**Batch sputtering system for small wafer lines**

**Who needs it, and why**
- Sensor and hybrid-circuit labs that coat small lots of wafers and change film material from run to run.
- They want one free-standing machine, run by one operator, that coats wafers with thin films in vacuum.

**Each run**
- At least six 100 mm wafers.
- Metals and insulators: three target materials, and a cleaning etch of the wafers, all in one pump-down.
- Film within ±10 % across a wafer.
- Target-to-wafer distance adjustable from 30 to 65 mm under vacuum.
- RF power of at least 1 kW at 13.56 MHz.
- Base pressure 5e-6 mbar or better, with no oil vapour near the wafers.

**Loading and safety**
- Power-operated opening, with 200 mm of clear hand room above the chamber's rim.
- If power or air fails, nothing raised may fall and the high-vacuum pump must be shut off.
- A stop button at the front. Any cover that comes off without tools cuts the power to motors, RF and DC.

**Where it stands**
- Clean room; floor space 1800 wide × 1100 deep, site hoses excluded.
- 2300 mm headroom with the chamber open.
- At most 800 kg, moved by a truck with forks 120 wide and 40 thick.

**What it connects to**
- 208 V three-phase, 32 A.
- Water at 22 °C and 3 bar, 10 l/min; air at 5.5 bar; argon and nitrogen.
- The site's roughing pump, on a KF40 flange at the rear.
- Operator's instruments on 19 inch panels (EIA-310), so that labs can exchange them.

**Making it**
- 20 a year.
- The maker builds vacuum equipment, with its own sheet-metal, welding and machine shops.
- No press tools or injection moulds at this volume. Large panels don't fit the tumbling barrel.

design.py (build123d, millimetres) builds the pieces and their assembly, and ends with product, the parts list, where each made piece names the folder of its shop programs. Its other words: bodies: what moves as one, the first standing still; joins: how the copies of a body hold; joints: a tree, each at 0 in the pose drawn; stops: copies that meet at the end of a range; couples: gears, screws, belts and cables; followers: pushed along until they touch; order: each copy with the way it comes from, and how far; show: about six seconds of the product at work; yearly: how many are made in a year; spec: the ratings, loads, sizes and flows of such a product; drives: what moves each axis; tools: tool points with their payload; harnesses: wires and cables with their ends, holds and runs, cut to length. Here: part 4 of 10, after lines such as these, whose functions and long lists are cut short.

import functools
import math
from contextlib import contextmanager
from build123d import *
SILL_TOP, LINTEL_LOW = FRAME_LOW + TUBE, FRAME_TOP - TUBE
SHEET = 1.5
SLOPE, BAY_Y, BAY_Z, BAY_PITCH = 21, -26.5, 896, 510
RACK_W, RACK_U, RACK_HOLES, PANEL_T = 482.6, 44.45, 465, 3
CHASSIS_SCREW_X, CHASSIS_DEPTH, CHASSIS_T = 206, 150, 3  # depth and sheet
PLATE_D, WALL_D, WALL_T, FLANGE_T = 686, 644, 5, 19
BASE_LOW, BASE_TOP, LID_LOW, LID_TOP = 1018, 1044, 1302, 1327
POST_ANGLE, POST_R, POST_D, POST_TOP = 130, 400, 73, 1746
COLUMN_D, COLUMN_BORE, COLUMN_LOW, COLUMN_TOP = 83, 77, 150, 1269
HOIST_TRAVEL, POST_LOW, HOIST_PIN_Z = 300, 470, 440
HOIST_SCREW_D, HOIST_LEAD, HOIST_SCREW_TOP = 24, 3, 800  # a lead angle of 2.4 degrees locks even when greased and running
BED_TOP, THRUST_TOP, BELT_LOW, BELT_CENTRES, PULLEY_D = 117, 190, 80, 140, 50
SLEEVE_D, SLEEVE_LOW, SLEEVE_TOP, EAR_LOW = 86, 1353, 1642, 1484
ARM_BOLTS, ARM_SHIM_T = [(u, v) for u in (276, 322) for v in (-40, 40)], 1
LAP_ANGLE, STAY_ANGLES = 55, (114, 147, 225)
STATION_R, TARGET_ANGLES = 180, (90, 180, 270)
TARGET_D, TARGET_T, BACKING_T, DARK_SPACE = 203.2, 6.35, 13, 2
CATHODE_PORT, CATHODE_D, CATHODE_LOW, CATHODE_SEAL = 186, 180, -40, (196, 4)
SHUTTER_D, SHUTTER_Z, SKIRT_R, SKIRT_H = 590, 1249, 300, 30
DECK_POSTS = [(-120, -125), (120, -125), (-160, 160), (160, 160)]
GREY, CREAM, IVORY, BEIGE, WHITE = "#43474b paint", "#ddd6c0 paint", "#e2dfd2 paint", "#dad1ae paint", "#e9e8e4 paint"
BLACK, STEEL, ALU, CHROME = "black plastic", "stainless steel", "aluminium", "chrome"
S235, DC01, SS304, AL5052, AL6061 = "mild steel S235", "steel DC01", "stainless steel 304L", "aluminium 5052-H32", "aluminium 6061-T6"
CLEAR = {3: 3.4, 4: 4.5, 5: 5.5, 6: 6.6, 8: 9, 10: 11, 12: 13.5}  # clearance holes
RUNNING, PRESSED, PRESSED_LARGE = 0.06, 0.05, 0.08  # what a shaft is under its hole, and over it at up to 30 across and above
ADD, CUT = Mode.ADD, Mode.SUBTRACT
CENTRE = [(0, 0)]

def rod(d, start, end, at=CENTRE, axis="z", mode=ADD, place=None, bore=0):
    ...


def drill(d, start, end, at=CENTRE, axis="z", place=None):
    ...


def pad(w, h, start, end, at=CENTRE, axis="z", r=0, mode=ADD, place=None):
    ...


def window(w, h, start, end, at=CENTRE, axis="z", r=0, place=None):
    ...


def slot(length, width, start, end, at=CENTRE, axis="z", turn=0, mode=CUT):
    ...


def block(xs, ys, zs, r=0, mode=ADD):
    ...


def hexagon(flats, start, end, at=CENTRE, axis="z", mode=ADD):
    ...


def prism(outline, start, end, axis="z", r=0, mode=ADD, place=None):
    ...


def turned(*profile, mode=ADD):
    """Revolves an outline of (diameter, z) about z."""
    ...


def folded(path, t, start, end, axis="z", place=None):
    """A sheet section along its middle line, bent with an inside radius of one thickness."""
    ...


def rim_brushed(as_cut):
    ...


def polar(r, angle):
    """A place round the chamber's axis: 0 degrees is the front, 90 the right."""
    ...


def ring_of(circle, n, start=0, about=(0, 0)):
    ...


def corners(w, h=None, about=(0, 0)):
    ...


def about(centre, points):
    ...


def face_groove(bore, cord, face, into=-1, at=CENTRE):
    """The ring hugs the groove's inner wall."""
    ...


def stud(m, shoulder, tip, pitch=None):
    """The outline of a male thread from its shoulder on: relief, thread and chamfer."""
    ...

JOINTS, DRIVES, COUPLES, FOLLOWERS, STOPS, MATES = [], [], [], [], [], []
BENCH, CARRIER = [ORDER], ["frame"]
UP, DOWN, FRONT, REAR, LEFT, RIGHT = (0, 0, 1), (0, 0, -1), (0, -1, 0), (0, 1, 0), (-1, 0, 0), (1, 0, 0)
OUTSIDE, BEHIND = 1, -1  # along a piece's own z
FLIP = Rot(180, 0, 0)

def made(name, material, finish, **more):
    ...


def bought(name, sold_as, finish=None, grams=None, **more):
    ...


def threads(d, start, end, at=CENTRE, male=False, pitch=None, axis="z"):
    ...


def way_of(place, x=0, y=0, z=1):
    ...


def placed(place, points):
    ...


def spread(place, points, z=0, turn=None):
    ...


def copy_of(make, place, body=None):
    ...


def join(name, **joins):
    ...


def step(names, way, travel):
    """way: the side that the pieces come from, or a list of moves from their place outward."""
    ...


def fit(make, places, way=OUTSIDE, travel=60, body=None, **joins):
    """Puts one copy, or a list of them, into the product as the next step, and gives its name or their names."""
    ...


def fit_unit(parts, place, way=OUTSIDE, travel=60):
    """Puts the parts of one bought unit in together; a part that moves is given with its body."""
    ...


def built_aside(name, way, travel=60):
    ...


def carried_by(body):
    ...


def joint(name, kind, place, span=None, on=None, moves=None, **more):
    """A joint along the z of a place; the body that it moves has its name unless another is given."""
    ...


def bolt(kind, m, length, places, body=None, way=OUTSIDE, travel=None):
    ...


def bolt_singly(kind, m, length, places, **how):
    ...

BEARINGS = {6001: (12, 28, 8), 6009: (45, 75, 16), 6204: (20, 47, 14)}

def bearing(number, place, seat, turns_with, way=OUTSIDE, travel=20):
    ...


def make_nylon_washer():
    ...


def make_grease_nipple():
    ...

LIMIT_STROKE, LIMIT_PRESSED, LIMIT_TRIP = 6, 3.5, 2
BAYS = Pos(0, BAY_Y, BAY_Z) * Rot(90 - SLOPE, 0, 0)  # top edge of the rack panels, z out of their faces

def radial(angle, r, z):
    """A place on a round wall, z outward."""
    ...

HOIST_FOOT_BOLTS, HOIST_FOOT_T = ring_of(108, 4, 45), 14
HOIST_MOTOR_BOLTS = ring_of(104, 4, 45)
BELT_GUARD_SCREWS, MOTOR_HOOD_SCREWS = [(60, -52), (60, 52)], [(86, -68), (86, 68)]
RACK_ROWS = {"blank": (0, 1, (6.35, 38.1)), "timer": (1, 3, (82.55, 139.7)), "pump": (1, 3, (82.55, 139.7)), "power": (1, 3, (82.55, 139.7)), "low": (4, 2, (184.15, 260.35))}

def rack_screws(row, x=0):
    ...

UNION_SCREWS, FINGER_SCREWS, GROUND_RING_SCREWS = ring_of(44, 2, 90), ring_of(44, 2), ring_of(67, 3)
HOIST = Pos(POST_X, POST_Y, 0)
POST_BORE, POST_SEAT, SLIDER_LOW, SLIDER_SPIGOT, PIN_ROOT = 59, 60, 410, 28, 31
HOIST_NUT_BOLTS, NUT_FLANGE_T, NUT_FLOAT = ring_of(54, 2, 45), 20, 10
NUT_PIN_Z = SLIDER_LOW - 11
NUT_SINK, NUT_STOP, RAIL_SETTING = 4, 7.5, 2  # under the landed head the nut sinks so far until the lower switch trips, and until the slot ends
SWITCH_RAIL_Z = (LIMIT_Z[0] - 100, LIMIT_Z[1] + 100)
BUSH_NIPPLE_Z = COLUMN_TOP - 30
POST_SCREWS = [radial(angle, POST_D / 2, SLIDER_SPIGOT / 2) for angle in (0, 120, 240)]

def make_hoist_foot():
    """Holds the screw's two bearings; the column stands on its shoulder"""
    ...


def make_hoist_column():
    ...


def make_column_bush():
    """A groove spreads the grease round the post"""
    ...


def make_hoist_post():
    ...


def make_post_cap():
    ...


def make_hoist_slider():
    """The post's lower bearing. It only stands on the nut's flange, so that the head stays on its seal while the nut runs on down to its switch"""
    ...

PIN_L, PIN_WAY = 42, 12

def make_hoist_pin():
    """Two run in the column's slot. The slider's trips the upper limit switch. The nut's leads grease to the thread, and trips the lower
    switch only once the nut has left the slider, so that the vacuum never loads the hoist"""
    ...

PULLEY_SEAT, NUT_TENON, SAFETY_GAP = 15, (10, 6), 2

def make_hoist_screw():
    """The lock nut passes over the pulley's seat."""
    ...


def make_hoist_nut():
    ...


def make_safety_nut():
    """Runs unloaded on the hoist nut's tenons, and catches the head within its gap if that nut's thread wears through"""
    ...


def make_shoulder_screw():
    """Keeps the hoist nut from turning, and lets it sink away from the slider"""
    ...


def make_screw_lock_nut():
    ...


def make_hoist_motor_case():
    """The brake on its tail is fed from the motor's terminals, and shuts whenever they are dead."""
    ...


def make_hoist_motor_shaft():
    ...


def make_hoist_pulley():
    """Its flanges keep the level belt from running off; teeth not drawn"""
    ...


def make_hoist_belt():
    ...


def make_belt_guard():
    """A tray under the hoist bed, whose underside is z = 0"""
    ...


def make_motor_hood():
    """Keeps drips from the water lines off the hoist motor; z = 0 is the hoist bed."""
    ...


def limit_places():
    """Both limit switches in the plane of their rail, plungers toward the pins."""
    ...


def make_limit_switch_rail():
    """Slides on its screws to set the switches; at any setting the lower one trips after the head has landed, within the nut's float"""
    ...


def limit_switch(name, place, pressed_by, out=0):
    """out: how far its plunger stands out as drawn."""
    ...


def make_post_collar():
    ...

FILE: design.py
def fit_hoist():
    bed, motor = HOIST * Pos(0, 0, BED_TOP), HOIST * Pos(BELT_CENTRES, 0, BED_TOP) * FLIP
    with built_aside("hoist foot", [(0, 0, 60), (150, 0, 0)]):
        foot = fit(make_hoist_foot, bed)
        rings = [bearing(6204, bed, foot, "hoist screw", DOWN), bearing(6204, HOIST * Pos(0, 0, THRUST_TOP - 14), foot, "hoist screw")]
        spindle = fit(make_hoist_screw, HOIST * Pos(0, 0, THRUST_TOP), travel=130, body="hoist screw", press=rings)
        fit(make_screw_lock_nut, bed * FLIP, body="hoist screw")
    bolt_singly("Cap", 8, 25, spread(bed, HOIST_FOOT_BOLTS, HOIST_FOOT_T))
    drive = fit_unit([make_hoist_motor_case, (make_hoist_motor_shaft, "hoist motor")], motor, UP)
    bolt_singly("Cap", 6, 45, spread(motor, HOIST_MOTOR_BOLTS, -33, FLIP), travel=81)
    shafts = ((BELT_CENTRES, "hoist motor"), (0, "hoist screw"))
    with built_aside("belt drive", DOWN, 35):
        wheels = [fit(make_hoist_pulley, HOIST * Pos(x, 0, BELT_LOW), DOWN, 35, body) for x, body in shafts]
        belt = copy_of(make_hoist_belt, HOIST * Pos(BELT_CENTRES / 2, 0, BELT_LOW))
        BENCH[-1].append({"put": [belt], "in_place": "wound"})  # an endless belt, looped over both loose pulleys
    for x, body in shafts:
        bolt("Set", 6, 12, HOIST * Pos(x, 0, BELT_LOW) * radial(90, PULLEY_SEAT / 2 - 0.5 + 12, -8), body)
        joint(body, "hinge", HOIST * Pos(x, 0, BED_TOP))
    fit(make_belt_guard, HOIST * Pos(0, 0, SILL_TOP), DOWN, 50)
    bolt("Pan", 5, 12, spread(HOIST, BELT_GUARD_SCREWS, SILL_TOP - SHEET, FLIP), travel=60)
    fit(make_motor_hood, bed, FRONT, 200)
    bolt_singly("Hex", 6, 16, spread(bed, MOTOR_HOOD_SCREWS, 2))
    column = fit(make_hoist_column, HOIST * Pos(0, 0, COLUMN_LOW), travel=1200)
    bolt("Cap", 8, 25, [HOIST * radial(angle, COLUMN_D / 2, COLUMN_LOW + 16) for angle in (0, 180)])
    with carried_by("head"):
        with built_aside("hoist post", UP, 920):
            slider = fit(make_hoist_slider, HOIST * Pos(0, 0, SLIDER_LOW))
            nut, _ = fit_unit([(make_hoist_nut, "hoist nut"), (make_safety_nut, "hoist nut")], HOIST * Pos(0, 0, SLIDER_LOW), DOWN)
            fit(make_shoulder_screw, spread(HOIST, HOIST_NUT_BOLTS, SLIDER_LOW, FLIP), travel=30)
            post = fit(make_hoist_post, HOIST * Pos(0, 0, POST_LOW))
            bolt("Flat", 6, 16, [HOIST * Pos(0, 0, POST_LOW) * place for place in POST_SCREWS])
            fit(make_post_cap, HOIST * Pos(0, 0, POST_TOP - 3), press=post)
        pin = fit(make_hoist_pin, HOIST * radial(180, PIN_ROOT, HOIST_PIN_Z), travel=25, glue=slider)
    with carried_by("hoist nut"):
        nut_pin = fit(make_hoist_pin, HOIST * radial(180, PIN_ROOT, NUT_PIN_Z), travel=25)
        fit(make_grease_nipple, HOIST * radial(180, PIN_ROOT + PIN_L, NUT_PIN_Z), travel=10)
    fit(make_column_bush, HOIST * Pos(0, 0, COLUMN_TOP), travel=560, press=column)
    rail = HOIST * radial(180, COLUMN_D / 2, 0)
    fit(make_grease_nipple, rail * Pos(0, BUSH_NIPPLE_Z, 0))
    fit(make_limit_switch_rail, rail * Pos(0, sum(SWITCH_RAIL_Z) / 2, 0), travel=40)
    bolt("Pan", 4, 8, spread(rail, [(0, z) for z in SWITCH_RAIL_Z], 4))
    for name, place, pressed_by in zip(("lower limit", "upper limit"), limit_places(), (nut_pin, pin)):
        limit_switch(name, rail * place, pressed_by, LIMIT_PRESSED)
    collar = HOIST * Pos(0, 0, SLEEVE_LOW)
    fit(make_post_collar, collar, travel=430, body="head")
    bolt("Set", 10, 12, [collar * radial(angle, POST_D / 2 + 12, -11) for angle in (0, 90)], "head")
    joint("hoist", "slide", HOIST * Pos(0, 0, COLUMN_TOP), (0, HOIST_TRAVEL), moves="head")
    joint("hoist nut", "slide", HOIST * Pos(0, 0, SLIDER_LOW), (-NUT_STOP, 0), on="head", holds_by=[nut, spindle])
    COUPLES.append({"follows": "hoist screw", "drive": "hoist", "ratio": -360 / HOIST_LEAD, "between": [spindle, nut], "unit": True})
    COUPLES.append({"follows": "hoist motor", "drive": "hoist screw", "between": wheels, "belt": belt})
    DRIVES.append({"joint": "hoist", "by": drive, "rated": 4000, "peak": 5000, "speed": 6, "brake": True})  # 8 N m at 24% in the screw


# ================================================================ panel parts: z = 0 is the face of a 3 mm panel
def snap_body(w, h, depth):
    """What passes through a panel's cut-out, with a catch on two sides."""
    pad(w, h, -depth, 0)
    for side in (-1, 1):
        prism([(side * (w / 2 - 0.5), -PANEL_T), (side * (w / 2 + 0.6), -PANEL_T), (side * (w / 2 - 0.5), -PANEL_T - 6)], -h / 4, h / 4, "y")


def cut_outs(w, h, at):
    window(w + 0.2, h + 0.2, -PANEL_T, 0, at)


def panel_holes(d, at):
    drill(d, -PANEL_T, 0, at)


BOARD_Z, BOARD_T, PIN_END = -18, 1.6, -21  # a board behind the panel, and the pins that reach it
TOGGLE_PINS, BUTTON_PINS, LAMP_PINS = [(-4.7, 0), (0, 0), (4.7, 0)], [(0, -2.54), (0, 2.54)], [(-1.27, 0), (1.27, 0)]


@bought("Toggle switch", "miniature toggle switch, 24 V 3 A, bushing M6 x 0.75", CHROME, 5, threads=threads(6, -PANEL_T, 5, male=True, pitch=0.75))
def make_toggle_switch():
    with BuildPart() as p:
        pad(13, 8, -13, -3)
        rod(1, PIN_END, -13, TOGGLE_PINS)
        turned((0, -3), (6, -3), (6, 5), (2.7, 5), (3.2, 13.5), (2, 14.7), (0, 14.7))
    return p.part


@bought("Toggle nut", "panel nut M6 x 0.75", CHROME, 0.5, threads=threads(6, 0, 1.6, pitch=0.75))
def make_toggle_nut():
    with BuildPart() as p:
        hexagon(8, 0, 1.6)
        drill(6, 0, 1.6)
    return p.part


def fit_toggles(place, points):
    toggles = fit(make_toggle_switch, spread(place, points), BEHIND, 25)
    fit(make_toggle_nut, spread(place, points), travel=20)
    return toggles


def small_rocker(*top):
    with BuildPart() as p:
        snap_body(19, 12.7, 11)
        pad(7.8, 4.8, -17, -11)
        pad(21, 15, 0, 2)
        prism([(-8.3, 2), (8.3, 2), *top], -5, 5, "y")
    return p.part


@bought("Rocker switch", "SWITCH rocker")
def make_rocker_switch():
    return small_rocker((8.3, 5), (0, 3), (-8.3, 3))


@bought("Jog rocker", "rocker switch, momentary on-off-on, 24 V 3 A, snap-in 19 x 13", BLACK, 5)
def make_jog_rocker():
    return small_rocker((8.3, 4.5), (0, 3), (-8.3, 4.5))


@bought("Hoist rocker", "rocker switch, momentary on-off-on, 250 V 10 A, snap-in 21 x 36", "#dfe0e4 plastic", 20)
def make_hoist_rocker():
    with BuildPart() as p:
        snap_body(21, 36, 28)
        pad(25, 41, 0, 2, r=2)
        prism([(-16, 2), (16, 2), (16, 9), (0, 6), (-16, 9)], -9.5, 9.5, "x")
    return p.part


@bought("Mimic lamp", "red 3 mm light-emitting diode, leads uncut", "#8a1c18 plastic", 0.2)
def make_mimic_lamp():
    with BuildPart() as p:
        turned((0, 0), (3.8, 0), (3.8, 1), (3, 1), (3, 3.7), (2.1, 4.8), (0, 5.2))
        pad(0.6, 0.6, PIN_END + PANEL_T + 1, 0, LAMP_PINS)
    return p.part


def round_insert(d, bezel, height, depth=24):
    """A lamp, button or fuse holder that snaps into a round hole."""
    with BuildPart() as p:
        turned((0, -depth), (d, -depth), (d, -PANEL_T - 4), (d + 1, -PANEL_T), (d, -PANEL_T), (d, 0), (bezel, 0), (bezel, 2), (0.78 * bezel, 2.5), (0.75 * bezel, height - 1), (0.6 * bezel, height), (0, height))
    return p.part


@bought("Amber lamp", "amber pilot lamp 24 V 0.5 W, snap-in 8", "#b98a2e plastic", 4)
def make_amber_lamp():
    return round_insert(8, 13, 7)


@bought("Green lamp", "green pilot lamp 24 V 0.5 W, snap-in 8", "#2f7a5a plastic", 4)
def make_green_lamp():
    return round_insert(8, 10, 5)


@bought("Red lamp", "red pilot lamp 24 V 0.5 W, snap-in 8", "#6a1c1c plastic", 4)
def make_red_lamp():
    return round_insert(8, 10, 5)


@bought("Start button", "push button, momentary, 24 V 1 A, snap-in 10", BLACK, 6)
def make_start_button():
    return round_insert(10, 14, 9)


@bought("RF button", "lit push button, latching, 24 V 1 A, snap-in 16", "#efe9cf plastic", 14)
def make_rf_button():
    return round_insert(16, 24, 10, 35)


@bought("Fuse holder", "panel fuse holder with fuse 6.3 x 32, 250 V 15 A, snap-in 13", BLACK, 14)
def make_fuse_holder():
    return round_insert(13, 17, 12, 40)


def square_button(w, height):
    with BuildPart() as p:
        snap_body(w - 2, w - 2, 17)
        pad(w, w, 0, height, r=1.5)
        rod(1, PIN_END, -17, BUTTON_PINS)
    return p.part


@bought("Square button", "square push button, 24 V 1 A, snap-in 10", "#8d8878 plastic", 4)
def make_square_button():
    return square_button(12, 5)


@bought("Red button", "square lit push button, 24 V 1 A, snap-in 12", "#a3202c plastic", 6)
def make_red_button():
    return square_button(14, 9)


@bought("Control breaker", "push-button circuit breaker 250 V 15 A, snap-in 18", "#4a1a1c plastic", 18)
def make_control_breaker():
    return square_button(20, 6)


BUSHING = threads(10, -PANEL_T, 5, male=True, pitch=0.75)
CONTROL_FLAT = (1.5, 3.5), (-3, 3), (6, 17)  # D-shaft 6 x 4.5


def control_case(d, depth):
    """A potentiometer's or rotary switch's can, with an M10 x 0.75 bushing."""
    turned((0, -depth), (d, -depth), (d, -PANEL_T), (10, -PANEL_T), (10, 5), (6.05, 5), (6.05, -12), (0, -12))


def control_shaft():
    with BuildPart() as p:
        rod(6, -12, 17)
        block(*CONTROL_FLAT, mode=CUT)
    return p.part


POT = "wirewound potentiometer 10 k with friction brake"
TEN_TURN_POT = "ten-turn precision potentiometer 10 k, multi-turn, with friction brake"
ROTARY_SWITCH = "rotary switch with detents, 24 V 1 A"
RF_SWITCH = "ceramic RF rotary switch with detents and auxiliary contact, 6 kV 20 A"
BIAS_CAPACITOR = "air variable capacitor 20-250 pF 4 kV on a steatite frame with pillars, with friction brake"


@bought("Potentiometer case", POT, STEEL, 25, threads=BUSHING)
def make_potentiometer_case():
    with BuildPart() as p:
        control_case(23, 24)
    return p.part


@bought("Potentiometer shaft", POT, STEEL, 6)
def make_potentiometer_shaft():
    return control_shaft()


@bought("Ten-turn potentiometer case", TEN_TURN_POT, "#35569a plastic", 20, threads=BUSHING)
def make_ten_turn_potentiometer_case():
    with BuildPart() as p:
        control_case(22, 22)
    return p.part


@bought("Ten-turn potentiometer shaft", TEN_TURN_POT, STEEL, 6)
def make_ten_turn_potentiometer_shaft():
    return control_shaft()


@bought("Rotary switch case", ROTARY_SWITCH, "#35569a plastic", 25, threads=BUSHING)
def make_rotary_switch_case():
    with BuildPart() as p:
        control_case(26, 22)
    return p.part


@bought("Rotary switch shaft", ROTARY_SWITCH, STEEL, 6)
def make_rotary_switch_shaft():
    return control_shaft()


WAFER_DEPTH, STUD_CIRCLE = 84, 58


@bought("RF switch case", RF_SWITCH, "#ece8dc plastic", 380, threads=BUSHING + threads(4, -WAFER_DEPTH, -WAFER_DEPTH - 9, ring_of(STUD_CIRCLE, 6), male=True))
def make_rf_switch_case():
    """Index head, struts and two wafers with their studs"""
    with BuildPart() as p:
        control_case(36, 22)
        rod(10, -WAFER_DEPTH, -22)
        for z in (-50, -WAFER_DEPTH):
            rod(76, z, z + 6)
        rod(6, -WAFER_DEPTH, -44, ring_of(62, 2, 90))
        rod(4, -WAFER_DEPTH - 9, -WAFER_DEPTH, ring_of(STUD_CIRCLE, 6))
    return p.part


@bought("RF switch shaft", RF_SWITCH, STEEL, 6)
def make_rf_switch_shaft():
    return control_shaft()


# Both sides of the bias capacitor are live: it stands off the panel on steatite and is turned by a PEEK shaft. Only some of its plates are drawn
BIAS_PILLARS, BIAS_END_PLATES, BIAS_PLATE_T, BIAS_W = ring_of(36, 3, 30), (-36, -124), 6, 56
BIAS_ROD, BIAS_VANES, BIAS_TAG_T, BIAS_SHAFT_END, BIAS_SET_Z = 22, range(-114, -44, 8), 2, -15, -21
STATOR_RODS = [(side * BIAS_ROD, -BIAS_ROD) for side in (-1, 1)]


@bought("Bias capacitor frame", BIAS_CAPACITOR, "#ece8dc plastic", 140, threads=threads(3, -PANEL_T, -PANEL_T - 8, BIAS_PILLARS))
def make_bias_capacitor_frame():
    """Steatite, but for the rotor's wiper and its tag behind the rear plate."""
    front, rear = BIAS_END_PLATES
    with BuildPart() as p:
        rod(10, front, -PANEL_T, BIAS_PILLARS)
        for z in BIAS_END_PLATES:
            pad(BIAS_W, BIAS_W, z, z + BIAS_PLATE_T, r=4)
        rod(8, rear, front, [(x, -y) for x, y in STATOR_RODS])
        prism([(0, -7), (7, 0), (3 - BIAS_ROD, BIAS_ROD + 4), (-BIAS_W / 2, BIAS_ROD + 4), (-BIAS_W / 2, BIAS_ROD - 3)], rear - BIAS_TAG_T, rear)
        drill(6.05, rear, front + BIAS_PLATE_T)
        drill(5, rear, front + BIAS_PLATE_T, STATOR_RODS)
        drill(3, -PANEL_T - 8, -PANEL_T, BIAS_PILLARS)
    return p.part


@bought("Bias capacitor stator", BIAS_CAPACITOR, ALU, 60)
def make_bias_capacitor_stator():
    front, rear = BIAS_END_PLATES
    with BuildPart() as p:
        rod(5, rear, front + BIAS_PLATE_T, STATOR_RODS)
        for z in BIAS_VANES:
            block((-BIAS_W / 2, BIAS_W / 2), (-BIAS_W / 2, -6), (z, z + 1), r=3)
        pad(BIAS_W, 8, rear - BIAS_TAG_T, rear, [(0, -BIAS_ROD)])  # tag
    return p.part


@bought("Bias capacitor shaft", BIAS_CAPACITOR, ALU, 50)
def make_bias_capacitor_shaft():
    with BuildPart() as p:
        for z in BIAS_VANES:
            rod(48, z + 4, z + 5)
        block((-24, 24), (0, 24), (BIAS_END_PLATES[1], 0), mode=CUT)
        rod(6, BIAS_END_PLATES[1], BIAS_SHAFT_END)
        window(2, 6, BIAS_SET_Z - 4, BIAS_SHAFT_END, [(3.5, 0)])
    return p.part


DIAL_SEAT, BIAS_SOCKET = 6 + PRESSED, (-27, -9)


@made("Bias dial shaft", "PEEK", "#c9b99a plastic")
def make_bias_dial_shaft():
    """Keeps the live rotor 12 behind the panel, and 23 along its surface"""
    (low, high), tip = BIAS_SOCKET, CONTROL_FLAT[2][1]
    with BuildPart() as p:
        turned((0, low), (20, low), (20, high), (DIAL_SEAT, high), (DIAL_SEAT, tip - 0.5), (5, tip), (0, tip))
        drill(6, low, BIAS_SHAFT_END)
        drill(4, 0, 10, [(0, BIAS_SET_Z)], "x")
        block(*CONTROL_FLAT, mode=CUT)
    return p.part


@bought("Panel nut", "panel nut M10 x 0.75", STEEL, 1, threads=threads(10, 0, 2, pitch=0.75))
def make_panel_nut():
    with BuildPart() as p:
        hexagon(13, 0, 2)
        drill(10, 0, 2)
    return p.part


def knob_bore():
    drill(16, 0, 6)
    drill(6, 6, 17)
    block(*CONTROL_FLAT)


@bought("Skirted knob", "fluted knob with 36 skirt, push-on 6 with a flat", BLACK, 16)
def make_skirted_knob():
    with BuildPart() as p:
        turned((0, 1), (36, 1), (36, 3), (27, 7), (25, 22), (0, 22))
        drill(4, 8, 22, ring_of(28, 12))
        drill(17, 21, 22)
        knob_bore()
    return p.part


@bought("Pointer knob", "bar pointer knob, push-on 6 with a flat", BLACK, 14)
def make_pointer_knob():
    """Points along +y."""
    with BuildPart() as p:
        turned((0, 1), (23, 1), (21, 22), (0, 22))
        prism([(-8, 0), (8, 0), (3.5, 30), (-3.5, 30)], 8, 20)
        drill(17, 21, 22)
        knob_bore()
    return p.part


@bought("Knob cap", "spun aluminium knob cap 17", ALU, 1)
def make_knob_cap():
    with BuildPart() as p:
        rod(17, 21, 22.3)
    return p.part


def counting_dial(d, grip):
    with BuildPart() as p:
        turned((0, 1), (d, 1), (d, 8), (d - 8, 13), (grip, 13), (grip - 1, 27), (0, 27))
        pad(5, 6, 5, 12, [(0, d / 2)])  # brake lever
        for k in range(20):
            window(0.6, 6, 11.5, 13, [(0, d / 2 - 3)], place=Rot(0, 0, 18 * k + 9))
        knob_bore()
    return p.part


@bought("Counting dial", "turns-counting dial 46, push-on 6 with a flat", "#a9adb5 paint", 55)
def make_counting_dial():
    return counting_dial(46, 24)


@bought("Dial grip", "fluted grip for a turns-counting dial", "#2c2e33 plastic", 5)
def make_dial_grip():
    with BuildPart() as p:
        turned((24, 13), (28, 13), (27, 29), (0, 29), (0, 27), (23, 27))
        drill(2, 14, 29, ring_of(28.4, 16))
    return p.part


@bought("Small dial", "turns-counting dial 26, push-on 6 with a flat", BLACK, 15)
def make_small_dial():
    return counting_dial(26, 13)


CONTROLS = {"pot": (make_potentiometer_case, make_potentiometer_shaft), "switch": (make_rotary_switch_case, make_rotary_switch_shaft),
            "ten-turn pot": (make_ten_turn_potentiometer_case, make_ten_turn_potentiometer_shaft),
            "RF switch": (make_rf_switch_case, make_rf_switch_shaft)}


def control(name, kind, knob, place, span, points=0):
    """A control from behind the panel, its nut, and its knob turned as it stands."""
    setting = place * Rot(0, 0, points)
    case, shaft = copy_of(CONTROLS[kind][0], place), copy_of(CONTROLS[kind][1], setting, name)
    step([case, shaft], way_of(place, z=BEHIND), 22)
    fit(make_panel_nut, place, travel=20)
    handle = fit(knob, setting, travel=20, body=name, press=shaft)
    if knob is not make_small_dial:
        fit(make_dial_grip if knob is make_counting_dial else make_knob_cap, place, travel=20, body=name, press=handle)
    joint(name, "hinge", place, span, holds_by=[case, shaft])


def bias_control(name, place, span, points):
    setting = place * Rot(0, 0, points)
    with built_aside("bias capacitor", way_of(place, z=BEHIND), 25):
        frame, rotor = copy_of(make_bias_capacitor_frame, place), copy_of(make_bias_capacitor_shaft, setting, name)
        step([frame, copy_of(make_bias_capacitor_stator, place), rotor], way_of(place), 60)
        shaft = fit(make_bias_dial_shaft, setting, body=name)
        bolt("Set", 4, 8, setting * radial(90, 2.5 + 8, BIAS_SET_Z), name)
    bolt("Flat", 3, 10, spread(place, BIAS_PILLARS))
    fit(make_dial_grip, place, travel=20, body=name, press=fit(make_counting_dial, setting, travel=20, body=name, press=shaft))
    joint(name, "hinge", place, span, holds_by=[frame, rotor])


@bought("Key switch", "key switch with key, 24 V 1 A, snap-in 16", "#9a8f7c paint", 30)
def make_key_switch():
    with BuildPart() as p:
        add(round_insert(16, 21, 5, 30))
        prism([(-4, 4), (4, 4), (4, 10), (10, 15), (10, 26), (4, 31), (-4, 31), (-10, 26), (-10, 15), (-4, 10)], -1, 1, "x")
    return p.part


TIMER = "preset digital timer 96 square, 24 V 4 W"
SMALL_TIMER = "preset digital timer 72 square, 24 V 3 W"
TIMER_H = 33


def timer_case(w, face):
    with BuildPart() as p:
        snap_body(w - 6, w - 6, 90)
        with BuildSketch():
            RectangleRounded(w, w, 4)
        extrude(amount=TIMER_H, taper=2)
        window(face, face, TIMER_H - 3, TIMER_H)
    return p.part


def timer_keys(y, mode=ADD):
    pad(9, 9, TIMER_H - 3, TIMER_H + 7, [((k - 1.5) * 13, y) for k in range(4)], r=2, mode=mode)


@bought("Timer case", TIMER, "#77725c plastic", 380)
def make_timer_case():
    return timer_case(96, 82)


@bought("Timer face", TIMER, "#c9cacb plastic", 20)
def make_timer_face():
    with BuildPart() as p:
        pad(82, 82, TIMER_H - 3, TIMER_H - 1)
        window(78, 34, TIMER_H - 2.2, TIMER_H - 1, [(0, -3)])
        timer_keys(-11)
        rod(6, TIMER_H - 1, TIMER_H + 1, [(-35, 35), (0, 37), (35, -35)])
    return p.part


@bought("Timer display", TIMER, "#1c2030 plastic", 20)
def make_timer_display():
    with BuildPart() as p:
        pad(78, 34, TIMER_H - 2.2, TIMER_H - 1, [(0, -3)])
        timer_keys(-11, CUT)
        window(7, 9, TIMER_H - 1.6, TIMER_H - 1, [((k - 1.5) * 13, 6) for k in range(4)])
        rod(9, TIMER_H - 1, TIMER_H + 1, [(33, -11)])
    return p.part


@bought("Deposit timer case", SMALL_TIMER, BLACK, 260)
def make_deposit_timer_case():
    return timer_case(74, 62)


@bought("Deposit timer face", SMALL_TIMER, "#27509a plastic", 10)
def make_deposit_timer_face():
    with BuildPart() as p:
        pad(58, 34, TIMER_H - 3, TIMER_H - 1, [(0, -12)])
        window(7, 9, TIMER_H - 2, TIMER_H - 1, [((k - 1.5) * 13, -3) for k in range(4)])
        timer_keys(-20)
    return p.part


@bought("Panel meter", "digital panel meter 64 x 27, 24 V 1 W, snap-in", "#26282a plastic", 40)
def make_panel_meter():
    with BuildPart() as p:
        snap_body(60, 23, 30)
        pad(64, 27, 0, 4, r=1)
        window(50, 17, 2.5, 4)
    return p.part


READOUT = "vacuum gauge controller, one ion and two convection channels, 100 W"
READOUT_W, READOUT_H = 180, 80


@bought("Gauge readout case", READOUT, "#45484f plastic", 2200)
def make_gauge_readout_case():
    with BuildPart() as p:
        snap_body(READOUT_W - 6, READOUT_H - 8, 170)
        pad(READOUT_W, READOUT_H, 0, 5, r=2)
        window(62, 60, 3, 5, [(-44, 0)])
        window(36, 60, 4, 5, [(66, 0)])
        pad(12, 22, 4, 7, corners(16, 31, (66, 0)), r=1)
        window(36, 7, 4, 5, [(12, 11 * k - 27.5) for k in range(6)])
    return p.part

@bought("Gauge readout display", READOUT, "#141c16 plastic", 20)
def make_gauge_readout_display():
    with BuildPart() as p:
        pad(62, 60, 3, 4, [(-44, 0)])
    return p.part


# ================================================================ rack panels: x from the bay's middle, y from its top edge
TIMERS, TIMER_BUTTONS, TIMER_TOGGLES = [(-56, -113), (56, -113)], [(-135, -124), (135, -124)], [(-173, -124), (173, -124)]
SERVO_ROCKER, SERVO_TRIMMERS = [(-147, -223)], [(-91 + 31.75 * k, -223) for k in range(5)]
MIMIC_LAMPS = [(-128, -98), (-77, -78), (-77, -98), (-77, -117), (-77, -137), (-27, -98), (-27, -137), (-2, -117), (24, -126), (74, -109), (84, -96), (84, -119), (84, -141), (152, -141)]
PUMP_BUTTONS = [(-195, -141), (101, -96), (101, -119), (101, -141), (136, -141)]
PUMP_TOGGLES = [(-158, -161)] + [(-128 + 25.4 * k, -161) for k in range(8)]
PUMP_KEY, HOIST_ROCKER, LAMP_HOLE = [(139, -111)], [(183, -111)], 3.2
STOP_AT, STOP_COLLAR, STOP_NECK = (HOIST_ROCKER[0][0], -RACK_U / 2), 42, 22  # over the hoist's rocker; IEC 60947-5-1, size 22
READOUT_AT, READOUT_SCREWS = [(-120, -223)], corners(178, 69, (120, -220))
DC_METERS, DC_BUTTON, DC_LAMP, DC_DIAL, DEPOSIT_TIMER = [(-45, -84), (-45, -137)], [(44, -77)], [(80, -111)], (45, -145), [(139, -112)]
TABLE_TOGGLE, TABLE_LAMPS, TABLE_KNOB, SPEED_DIAL = [(-184, -222)], [(23, -222), (56, -222)], (103, -222), (167, -222)
SEQUENCER_POSTS, SERVO_POSTS = [(-192, -84), (-86, -68), (42, -68), (158, -84), (-182, -160), (100, -160)], corners(230, 42, (5, -223))
STANDOFF_SHANK, CHASSIS_HOLE_X, CHASSIS_TIES = 4.2, 170, (-110, 0, 110)
CHASSIS_ROWS = {"timer": (-113, 83), "pump": (-111, 95), "power": (-111, 95), "low": (-222, 50)}  # middle and spacing of the chassis' screws


def chassis_screws(row):
    return corners(2 * CHASSIS_SCREW_X, CHASSIS_ROWS[row][1], (0, CHASSIS_ROWS[row][0]))


def rack_panel(row, chassis=True):
    first, units, _ = RACK_ROWS[row]
    pad(RACK_W, units * RACK_U - 0.8, -PANEL_T, 0, [(0, -(first + units / 2) * RACK_U)], r=1)
    panel_holes(CLEAR[5], rack_screws(row))
    if chassis:
        panel_holes(CLEAR[3], chassis_screws(row))


def blank_panel():
    with BuildPart() as p:
        rack_panel("blank", False)
    return p.part


@made("Blank panel", AL5052, BEIGE)
@rim_brushed
def make_blank_panel():
    return blank_panel()


@made("Grey blank panel", AL5052, "#cfcfc8 paint", folder="blank_panel")
@rim_brushed
def make_grey_blank_panel():
    return blank_panel()


@made("Stop panel", AL5052, BEIGE)
@rim_brushed
def make_stop_panel():
    with BuildPart() as p:
        rack_panel("blank", False)
        panel_holes(STOP_NECK + 0.3, [STOP_AT])
    return p.part


@made("Timer panel", AL5052, IVORY)
@rim_brushed
def make_timer_panel():
    with BuildPart() as p:
        rack_panel("timer")
        cut_outs(90, 90, TIMERS)
        panel_holes(10.2, TIMER_BUTTONS)
        panel_holes(6.2, TIMER_TOGGLES)
    return p.part


@made("Servo panel", AL5052, IVORY)
@rim_brushed
def make_servo_panel():
    with BuildPart() as p:
        rack_panel("low")
        cut_outs(19, 12.7, SERVO_ROCKER)
        panel_holes(10.2, SERVO_TRIMMERS)
        panel_holes(STANDOFF_SHANK, SERVO_POSTS)
    return p.part


@made("Pump panel", AL5052, BEIGE)
@rim_brushed
def make_pump_panel():
    with BuildPart() as p:
        rack_panel("pump")
        panel_holes(LAMP_HOLE, MIMIC_LAMPS)
        cut_outs(10, 10, PUMP_BUTTONS)
        panel_holes(6.2, PUMP_TOGGLES)
        panel_holes(16.2, PUMP_KEY)
        cut_outs(21, 36, HOIST_ROCKER)
        panel_holes(STANDOFF_SHANK, SEQUENCER_POSTS)
    return p.part


@made("Gauge panel", AL5052, "#1f2221 paint")
@rim_brushed
def make_gauge_panel():
    with BuildPart() as p:
        rack_panel("low", False)
        cut_outs(READOUT_W - 6, READOUT_H - 8, READOUT_AT)
        panel_holes(4, READOUT_SCREWS)
    return p.part


@made("DC panel", AL5052, BEIGE)
@rim_brushed
def make_dc_panel():
    with BuildPart() as p:
        rack_panel("power")
        cut_outs(60, 23, DC_METERS)
        cut_outs(12, 12, DC_BUTTON)
        cut_outs(68, 68, DEPOSIT_TIMER)
        panel_holes(LAMP_HOLE, DC_LAMP)
        panel_holes(10.2, [DC_DIAL])
    return p.part


@made("Table panel", AL5052, "#e4dfc9 paint")
@rim_brushed
def make_table_panel():
    with BuildPart() as p:
        rack_panel("low")
        panel_holes(6.2, TABLE_TOGGLE)
        panel_holes(8.2, TABLE_LAMPS)
        panel_holes(10.2, [TABLE_KNOB, SPEED_DIAL])
    return p.part


@bought("Trimmer bush", "snap-in nylon bush 10, bore 7", BLACK, 1)
def make_trimmer_bush():
    with BuildPart() as p:
        turned((3, -10), (10, -10), (10, -PANEL_T - 4), (11, -PANEL_T), (10, -PANEL_T), (10, 0), (12, 0), (12, 1), (7, 1), (7, -7), (3, -9))
    return p.part


def chassis(height, spacings):
    """A hoop of sheet behind a panel: the wires are tied to its back and leave through it"""
    t, side = CHASSIS_T, CHASSIS_SCREW_X + 14
    with BuildPart() as p:
        folded([(19 - side, -t / 2), (-side, -t / 2), (-side, t / 2 - CHASSIS_DEPTH), (side, t / 2 - CHASSIS_DEPTH), (side, -t / 2), (side - 19, -t / 2)], t, -height / 2, height / 2, "y")
        drill(3, -t, 0, [at for spacing in spacings for at in corners(2 * CHASSIS_SCREW_X, spacing)])
        drill(25, -CHASSIS_DEPTH, t - CHASSIS_DEPTH, [(-CHASSIS_HOLE_X, 0), (CHASSIS_HOLE_X, 0)])
        slot(8, 3, -CHASSIS_DEPTH, t - CHASSIS_DEPTH, [(x, y) for x in CHASSIS_TIES for y in (-4, 4)])
    return p.part


@made("Tall chassis", AL5052, ALU)
def make_tall_chassis():
    return chassis(112, (83, 95))


@made("Low chassis", AL5052, ALU)
def make_low_chassis():
    return chassis(68, (50,))


@bought("Cable bush", "snap-in nylon grommet 25, bore 21", BLACK, 2)
def make_cable_bush():
    with BuildPart() as p:
        turned((23, 1.5), (29, 1.5), (29, 0), (24.8, 0), (24.8, -CHASSIS_T), (25.8, -CHASSIS_T), (24, -7), (22, -7), (21, -5), (21, 0))
    return p.part


@bought("Clinch standoff", "blind self-clinching standoff M3 x 18, head flush and painted over", BEIGE, 2, threads=threads(3, BOARD_Z, BOARD_Z + 8))
def make_clinch_standoff():
    with BuildPart() as p:
        rod(STANDOFF_SHANK, BOARD_Z, 0)
        rod(STANDOFF_SHANK + 0.09, -PANEL_T, 0)  # the head that the panel flows round
        drill(3, BOARD_Z, BOARD_Z + 8)
    return p.part


# The boards' plugs: their place behind the panel, and their nets from pin 1 on
SEQUENCER_PLUGS = {"J1": ((140, -66), "+24V 0V SAFE CONTACTOR HOIST_UP HOIST_DOWN TABLE_RUN TABLE_SPEED TABLE_HEIGHT TABLE_INDEX TABLE_MOVING"),
                   "J2": ((-170, -66), "+24V THROTTLE MAIN_VALVE ROUGHING REGENERATE VENT VACUUM AT_AIR SAFE RAISE HOIST_UP LOWER HOIST_DOWN CROSSOVER HIGH_VACUUM"),
                   "J3": ((-106, -66), "+24V 0V RF_ON DC_ON POWER_SET TUNED"),
                   "J4": ((-130, -66), "+24V 0V ETCH_TIME SPUTTER_TIME"),
                   "J5": ((80, -66), "+24V 0V DC_ENABLE"),
                   "J6": ((105, -66), "+24V 0V TABLE_RUN TABLE_SPEED TABLE_HEIGHT TABLE_INDEX TABLE_MOVING"),
                   "J7": ((60, -66), "RF_ENABLE 0V POWER_SET"),
                   "J8": ((122, -160), "+24V KEY AT_AIR RAISE LOWER"),
                   "J9": ((-182, -128), "GAS_1 GAS_2 GAS_3 PURGE AIR_OK VALVE_SHUT VALVE_SHUT")}
SEQUENCER_SERIES = {"J7": "Micro-Fit", "J9": "Micro-Fit"}  # the others are KK 254: J5 and J6 have as many pins, and their leads must not fit here
SERVO_PLUGS = {"J1": ((92, -240), "+24V 0V LOAD+ LOAD- TUNE+ TUNE- MAGNITUDE PHASE LOAD_JOG TUNE_JOG RF_ON DC_ON POWER_KNOB TUNED"),
               "J2": ((98, -206), "+24V 0V RF_ON DC_ON POWER_SET TUNED AUTO +24V")}
SEQUENCER_SPAN, SERVO_SPAN, BOARD_R, KEY_HOLE = ((-166, 200), (-168, -58)), ((-116, 126), (-250, -196)), 3, 22


def from_behind(points):
    return [(-x, y) for x, y in points]


@made("Sequencer board", "FR4", "#1f6b3a plastic")
def make_sequencer_board():
    """Runs pump-down, venting and the interlocks. Seen from behind: lamps, toggles and buttons come through from below."""
    pins = lambda places, pattern: from_behind([at for place in places for at in about(place, pattern)])
    with BuildPart() as p:
        block(*SEQUENCER_SPAN, (0, BOARD_T), r=BOARD_R)
        drill(3.2, 0, BOARD_T, from_behind(SEQUENCER_POSTS))
        drill(KEY_HOLE, 0, BOARD_T, from_behind(PUMP_KEY))
        drill(1.3, 0, BOARD_T, pins(PUMP_TOGGLES, TOGGLE_PINS) + pins(PUMP_BUTTONS, BUTTON_PINS))
        drill(0.9, 0, BOARD_T, pins(MIMIC_LAMPS, LAMP_PINS))
    return p.part


@made("Servo board", "FR4", "#1f6b3a plastic")
def make_servo_board():
    """Turns the detector's errors into current for the two tuning motors; its trimmers face the panel."""
    with BuildPart() as p:
        block(*SERVO_SPAN, (0, BOARD_T), r=BOARD_R)
        drill(3.2, 0, BOARD_T, SERVO_POSTS)
    return p.part


def bay_of(bay):
    return BAYS * Pos(bay * BAY_PITCH, 0, 0)


def chassis_back(bay, row):
    """Its outer face, z toward the panel."""
    return bay_of(bay) * Pos(0, CHASSIS_ROWS[row][0], -PANEL_T - CHASSIS_DEPTH)


@contextmanager
def rack_unit(make, bay, row, bushes=(), washers=True):
    """A panel is fitted out on the bench, gets its chassis with a bush on the sides named, and is screwed into its bay."""
    place = bay_of(bay)
    with built_aside(make.piece.lower(), way_of(place), 200):
        yield place, fit(make, place)
        if bushes:
            hoop = fit(make_low_chassis if row == "low" else make_tall_chassis, place * Pos(0, CHASSIS_ROWS[row][0], -PANEL_T), BEHIND, 100)
            bolt("Pan", 3, 8, spread(place, chassis_screws(row)))
            fit(make_cable_bush, spread(chassis_back(bay, row), [(side * CHASSIS_HOLE_X, 0) for side in bushes], 0, FLIP), travel=20, snap=hoop)
    rack_bolts(place, row, washers)


def rack_bolts(place, row, washers=True):
    if washers:
        fit(make_nylon_washer, spread(place, rack_screws(row)), travel=5)
    bolt("Pan", 5, 12, spread(place, rack_screws(row), 1 if washers else 0))


def snap_in(parts, place, points, panel, travel=50):
    for at in spread(place, points):
        join(fit_unit(parts, at, travel=travel)[0], snap=panel)


def fit_board(make, place, face, posts, panel):
    fit(make_clinch_standoff, spread(face, posts), travel=25, press=panel)
    board = fit(make, place, way_of(face, z=-1), 40)
    bolt("Pan", 3, 8, spread(face, posts, BOARD_Z - BOARD_T, FLIP))
    return board


def fit_panels():
    for make, bay in ((make_grey_blank_panel, -1), (make_blank_panel, 1)):
        fit(make, bay_of(bay))
        rack_bolts(bay_of(bay), "blank")
    with rack_unit(make_stop_panel, 0, "blank") as (place, panel):
        stop = place * Pos(*STOP_AT)
        joint("stop button", "slide", stop, (-STOP_STROKE, 0), holds_by=fit_unit([make_stop_button_case, (make_stop_button, "stop button")], stop))
        fit(make_stop_button_nut, stop * Pos(0, 0, -PANEL_T) * FLIP)
    with rack_unit(make_timer_panel, -1, "timer", [1]) as (place, panel):
        snap_in([make_timer_case, make_timer_face, make_timer_display], place, TIMERS, panel, 100)
        fit(make_start_button, spread(place, TIMER_BUTTONS), snap=panel)
        fit_toggles(place, TIMER_TOGGLES)
    with rack_unit(make_servo_panel, -1, "low", [1]) as (place, panel):
        fit(make_rocker_switch, spread(place, SERVO_ROCKER), snap=panel)
        fit(make_trimmer_bush, spread(place, SERVO_TRIMMERS), snap=panel)
        fit_board(make_servo_board, place * Pos(0, 0, BOARD_Z - BOARD_T), place, SERVO_POSTS, panel)
    with rack_unit(make_pump_panel, 0, "pump", [-1, 1]) as (place, panel):
        lamps = fit(make_mimic_lamp, spread(place, MIMIC_LAMPS, -PANEL_T - 1), BEHIND)
        buttons = fit(make_square_button, spread(place, PUMP_BUTTONS), snap=panel)
        toggles = fit_toggles(place, PUMP_TOGGLES)
        fit(make_key_switch, spread(place, PUMP_KEY), snap=panel)
        fit(make_hoist_rocker, spread(place, HOIST_ROCKER), snap=panel)
        join(fit_board(make_sequencer_board, place * Pos(0, 0, BOARD_Z) * Rot(0, 180, 0), place, SEQUENCER_POSTS, panel), solder=lamps + buttons + toggles)
    with rack_unit(make_gauge_panel, 0, "low", washers=False) as (place, panel):
        snap_in([make_gauge_readout_case, make_gauge_readout_display], place, READOUT_AT, panel, 180)
        bolt("Pan", 4, 8, spread(place, READOUT_SCREWS))
    with rack_unit(make_dc_panel, 1, "power", [-1, 1]) as (place, panel):
        fit(make_panel_meter, spread(place, DC_METERS), snap=panel)
        fit(make_red_button, spread(place, DC_BUTTON), snap=panel)
        fit(make_mimic_lamp, spread(place, DC_LAMP, -PANEL_T - 1), BEHIND, glue=panel)
        snap_in([make_deposit_timer_case, make_deposit_timer_face], place, DEPOSIT_TIMER, panel, 100)
        control("DC power dial", "ten-turn pot", make_small_dial, place * Pos(*DC_DIAL), (-3600, 0))
    with rack_unit(make_table_panel, 1, "low", [-1]) as (place, panel):
        fit_toggles(place, TABLE_TOGGLE)
        fit(make_amber_lamp, spread(place, TABLE_LAMPS), snap=panel)
        control("table position knob", "switch", make_skirted_knob, place * Pos(*TABLE_KNOB), (-150, 0))
        control("table speed dial", "ten-turn pot", make_counting_dial, place * Pos(*SPEED_DIAL), (-3600, 0), -30)


# ================================================================ head: top plate, cathodes and shutter
LID_T = LID_TOP - LID_LOW
ARM = Rot(0, 0, POST_ANGLE - 90)  # x toward the hoist post
STATIONS = [Rot(0, 0, angle - 90) * Pos(STATION_R, 0, 0) for angle in TARGET_ANGLES]  # x outward
CLAMP_BOLTS, BACKING_BOLTS, DARK_SCREWS = ring_of(239, 6), ring_of(140, 6, 30), ring_of(225, 3)
WATER_PORTS = [(0, -48), (0, 48)]
ETCH_SCREWS, ETCH_DROP, SPACER_D = ring_of(140, 3, 90), 29, 12
SPACER_STUD, SPACER_TAP, SPACER_VENT, SPACER_VENT_Z = 10, 11, 2.5, 20
SKIRT_ANGLES, SKIRT_SCREW_R, SKIRT_TAB = (45, 135, 225, 315), 284, 30
FEEDTHROUGH_BOLTS, SHUTTER_SCREWS = ring_of(58, 4, 45), ring_of(34, 3)
FEEDTHROUGH_H, FEEDTHROUGH_ROOM, FEEDTHROUGH_SEAL, FEEDTHROUGH_SEALS = 58, (22, 28), (37, 3), (10, 20)
STAY_FOOT_R, STAY_T = 306, 4
FRONT_LUG_ANGLES, FRONT_LUG_W, FRONT_LUG_R, FRONT_LUG_H = (-42, 0, 42), 24, (293, 323), 11  # the lugs that the head's front stands on, as cast
FRONT_BOLT_R, FRONT_SEAT_R, FRONT_SEAT_Z = 304, 313, 8  # each screw's seat is milled from the lug's tip out to a step
FRONT_LUGS = [polar(FRONT_BOLT_R, a) for a in FRONT_LUG_ANGLES]
GAS_INLET = (110, -195)
HEAD_EYE_BOLTS = [polar(305, 67 + 90 * k) for k in range(4)]  # for lifting the head, clear of arm and cathodes
SMALL_MOTOR_SCREWS = ring_of(31, 2)


@made("Top plate", SS304, STEEL, threads=threads(8, 0, -14, DECK_POSTS) + threads(6, -LID_T, 12 - LID_T, about(polar(STATION_R, 0), ETCH_SCREWS)))
def make_top_plate():
    """z = 0 is its upper face."""
    with BuildPart() as p:
        turned((14, 0), (PLATE_D - 2, 0), (PLATE_D, -1), (PLATE_D, 1 - LID_T), (PLATE_D - 2, -LID_T), (14, -LID_T))
        for station in STATIONS:
            drill(CATHODE_PORT, -LID_T, 0, placed(station, CENTRE))
            face_groove(*CATHODE_SEAL, 0, at=placed(station, CENTRE))
            drill(6, -12, 0, placed(station, CLAMP_BOLTS))
            drill(4, -LID_T, 9 - LID_T, placed(station, DARK_SCREWS))
        drill(4, -LID_T, 9 - LID_T, FINGER_SCREWS)
        drill(4, -LID_T, 12 - LID_T, [polar(SKIRT_SCREW_R, a) for a in SKIRT_ANGLES])
        drill(6, -LID_T, 12 - LID_T, about(polar(STATION_R, 0), ETCH_SCREWS))
        drill(12, -18, 0, placed(ARM, ARM_BOLTS))
        drill(8, -15, 0, DECK_POSTS)
        drill(6, -15, 0, FEEDTHROUGH_BOLTS + FRONT_LUGS + [polar(STAY_FOOT_R, a) for a in STAY_ANGLES])
        drill(10, -LID_T, 0, [GAS_INLET])  # M10 x 1
        drill(10, -16, 0, HEAD_EYE_BOLTS)
    return p.part


# A cathode is drawn about its own axis, with z = 0 on the top plate
CATHODE_FLANGE_D, COLLAR_T, CATHODE_TOP, MAGNET_FLOOR, MAGNET_H = 216, 8, 22, -28, 15
RING_MAGNET, CENTRE_MAGNET_D, MAGNET_WELL = (172, 152), 75, 173  # the racetrack lies at radius 57, and the trap reaches to 88
TERMINAL_R, TERMINAL_Z, TERMINAL_FLOOR, TERMINAL_FLAT = 87, 15, 6, (32, 8)  # the strap's seat in the well's wall
BACKING_SEALS, WATER_RECESS_D, WATER_RECESS, BACKING_RIM = [(120, 3), (160, 5)], 116, 5, -CATHODE_LOW - LID_T - DARK_SPACE


@made("Lower collar", "PTFE", "white plastic")
def make_lower_collar():
    with BuildPart() as p:
        turned((CATHODE_D + 0.3, COLLAR_T), (228, COLLAR_T), (228, 0), (CATHODE_PORT - 0.3, 0), (CATHODE_PORT - 0.3, -LID_T), (CATHODE_D + 0.3, -LID_T))
        face_groove(*CATHODE_SEAL, COLLAR_T)
    return p.part


@made("Cathode body", SS304, STEEL)
def make_cathode_body():
    """Water crosses the backing plate in the recess below; the magnets stand dry in the well above, with the backing plate's screws between them."""
    with BuildPart() as p:
        turned((0, CATHODE_LOW + WATER_RECESS), (WATER_RECESS_D, CATHODE_LOW + WATER_RECESS), (WATER_RECESS_D, CATHODE_LOW), (CATHODE_D, CATHODE_LOW), (CATHODE_D, COLLAR_T), (CATHODE_FLANGE_D, COLLAR_T),
               (CATHODE_FLANGE_D, CATHODE_TOP), (MAGNET_WELL, CATHODE_TOP), (MAGNET_WELL, MAGNET_FLOOR), (0, MAGNET_FLOOR))
        drill(CLEAR[6], CATHODE_LOW, MAGNET_FLOOR, BACKING_BOLTS)
        drill(10, CATHODE_LOW, MAGNET_FLOOR, WATER_PORTS)  # M10 x 1
        slot(*TERMINAL_FLAT, TERMINAL_FLOOR, CATHODE_TOP, [(TERMINAL_R - TERMINAL_FLAT[1] / 2, 0)], turn=90)
        drill(5, TERMINAL_R, CATHODE_FLANGE_D / 2, [(0, TERMINAL_Z)], "x")
    return p.part


@made("Upper collar", "PTFE", "white plastic")
def make_upper_collar():
    with BuildPart() as p:
        turned((190, 6), (228, 6), (228, -11), (CATHODE_FLANGE_D + 0.4, -11), (CATHODE_FLANGE_D + 0.4, 0), (190, 0))
    return p.part


@made("Cathode clamp ring", AL6061, ALU)
def make_cathode_clamp_ring():
    with BuildPart() as p:
        rod(252, 0, 10, bore=200)
        drill(CLEAR[6], 0, 10, CLAMP_BOLTS)
    return p.part


@made("Backing plate", "copper OFHC", "copper")
def make_backing_plate():
    """Its rim centres it on the cathode body and catches what water is left after blowing out; the O-rings lie in it while it is offered up."""
    bore = CATHODE_D + 0.2
    with BuildPart() as p:
        turned((0, -BACKING_T), (TARGET_D, -BACKING_T), (TARGET_D, BACKING_RIM), (bore + 2, BACKING_RIM), (bore, BACKING_RIM - 2), (bore, 0), (0, 0))
        for seal in BACKING_SEALS:
            face_groove(*seal, 0)
        drill(6, -9, 0, BACKING_BOLTS)
    return p.part


@bought("Target", "sputter target 203.2 x 6.35, copper 99.99%", "copper", 1840, material="copper OFHC")
def make_target():
    with BuildPart() as p:
        rod(TARGET_D, -TARGET_T, 0)
    return p.part


@made("Dark space shield", AL6061, ALU)
def make_dark_space_shield():
    """Follows backing plate and target at the dark-space gap, and draws off over them for cleaning; z = 0 is the top plate's underside."""
    bore = TARGET_D + 2 * DARK_SPACE
    with BuildPart() as p:
        turned((bore, 0), (236, 0), (236, -4), (bore + 6, -4), (bore + 6, -34), (bore, -34))
        drill(CLEAR[4], -4, 0, DARK_SCREWS)
    return p.part


@bought("Ring magnet", "NdFeB ring magnet 172 x 152 x 15", "zinc steel", 570)
def make_ring_magnet():
    with BuildPart() as p:
        rod(RING_MAGNET[0], 0, MAGNET_H, bore=RING_MAGNET[1])
    return p.part


@bought("Centre magnet", "NdFeB disc magnet 75 x 15", "zinc steel", 500)
def make_centre_magnet():
    """It stands the other way up from the ring magnet."""
    with BuildPart() as p:
        rod(CENTRE_MAGNET_D, 0, MAGNET_H)
    return p.part


@made("Pole plate", S235, "zinc steel")
def make_pole_plate():
    with BuildPart() as p:
        rod(RING_MAGNET[0], 0, 8)
        drill(16, 0, 8, WATER_PORTS)
        drill(12, 0, 8, BACKING_BOLTS)  # screws and key pass through
    return p.part


@bought("Water stem", "long push-in hose fitting 316L, M10 x 1 to 10 mm hose", STEEL, 55, material="stainless steel 316L", threads=threads(10, 0, -7, male=True, pitch=1))
def make_water_stem():
    with BuildPart() as p:
        turned((0, -7), (10, -7), (10, 0), (14, 0), (14, 44), (0, 44))
        hexagon(16, 34, 50)
        drill(6, -7, 50)
    return p.part


@made("Etch plate", SS304, STEEL)
def make_etch_plate():
    with BuildPart() as p:
        rod(TARGET_D, 0, 3)
        drill(CLEAR[4], 0, 3, ETCH_SCREWS)
    return p.part


@made("Etch plate spacer", SS304, STEEL, threads=threads(6, ETCH_DROP + 2, ETCH_DROP + SPACER_STUD, male=True))
def make_etch_plate_spacer():
    """Screws into the top plate. Its bore and cross hole vent that blind hole, and the cross hole takes a tommy bar"""
    tip = ETCH_DROP + SPACER_STUD
    with BuildPart() as p:
        turned((0, 0), (SPACER_D, 0), (SPACER_D, ETCH_DROP), *stud(6, ETCH_DROP, tip), (0, tip))
        drill(4, 0, SPACER_TAP)
        drill(SPACER_VENT, 0, tip)
        drill(SPACER_VENT, -SPACER_D, SPACER_D, [(0, SPACER_VENT_Z)], "x")
    return p.part


@made("Skirt", SS304, STEEL)
def make_skirt():
    """A quarter of the twenty-sided shield round the stations; its middle facet faces -y."""
    r = (SKIRT_R + SHEET / 2) / math.cos(math.radians(9))
    path = [Vector(*polar(r, a)) for a in range(-45, 46, 18)]
    for end, other in ((0, 1), (-1, -2)):
        path[end] += (path[other] - path[end]).normalized()
    with BuildPart() as p:
        folded([(at.X, at.Y + SKIRT_R) for at in path], SHEET, -SKIRT_H, 0)
        window(SKIRT_TAB + 4, 4 * SHEET, -5, 0)
        folded([(26, -SHEET / 2), (-SHEET / 2, -SHEET / 2), (-SHEET / 2, -8)], SHEET, -SKIRT_TAB / 2, SKIRT_TAB / 2, "x")  # a folded tab has no lap to trap air
        drill(CLEAR[4], -SHEET, 0, [(0, SKIRT_R - SKIRT_SCREW_R)])
    return p.part


@made("Shutter", SS304, STEEL)
def make_shutter():
    with BuildPart() as p:
        rod(SHUTTER_D, 0, SHEET)
        drill(TARGET_D + 4, 0, SHEET, [polar(STATION_R, 0)])
        drill(CLEAR[4], 0, SHEET, SHUTTER_SCREWS)
    return p.part


SHUTTER_SHAFT_D, SHUTTER_SHAFT_L = BEARINGS[6001][0], LID_TOP + FEEDTHROUGH_H + 20 - SHUTTER_Z - SHEET
SHUTTER_FLAT = (11, SHUTTER_SHAFT_L - 14, SHUTTER_SHAFT_L - 4)


@made("Shutter shaft", SS304, STEEL)
def make_shutter_shaft():
    d, length = SHUTTER_SHAFT_D, SHUTTER_SHAFT_L
    with BuildPart() as p:
        turned((0, 0), (d, 0), (d, length - 2), (d - 1.5, length), (0, length))
        window(2, d, *SHUTTER_FLAT[1:], [(SHUTTER_FLAT[0] / 2 + 1, 0)])
    return p.part
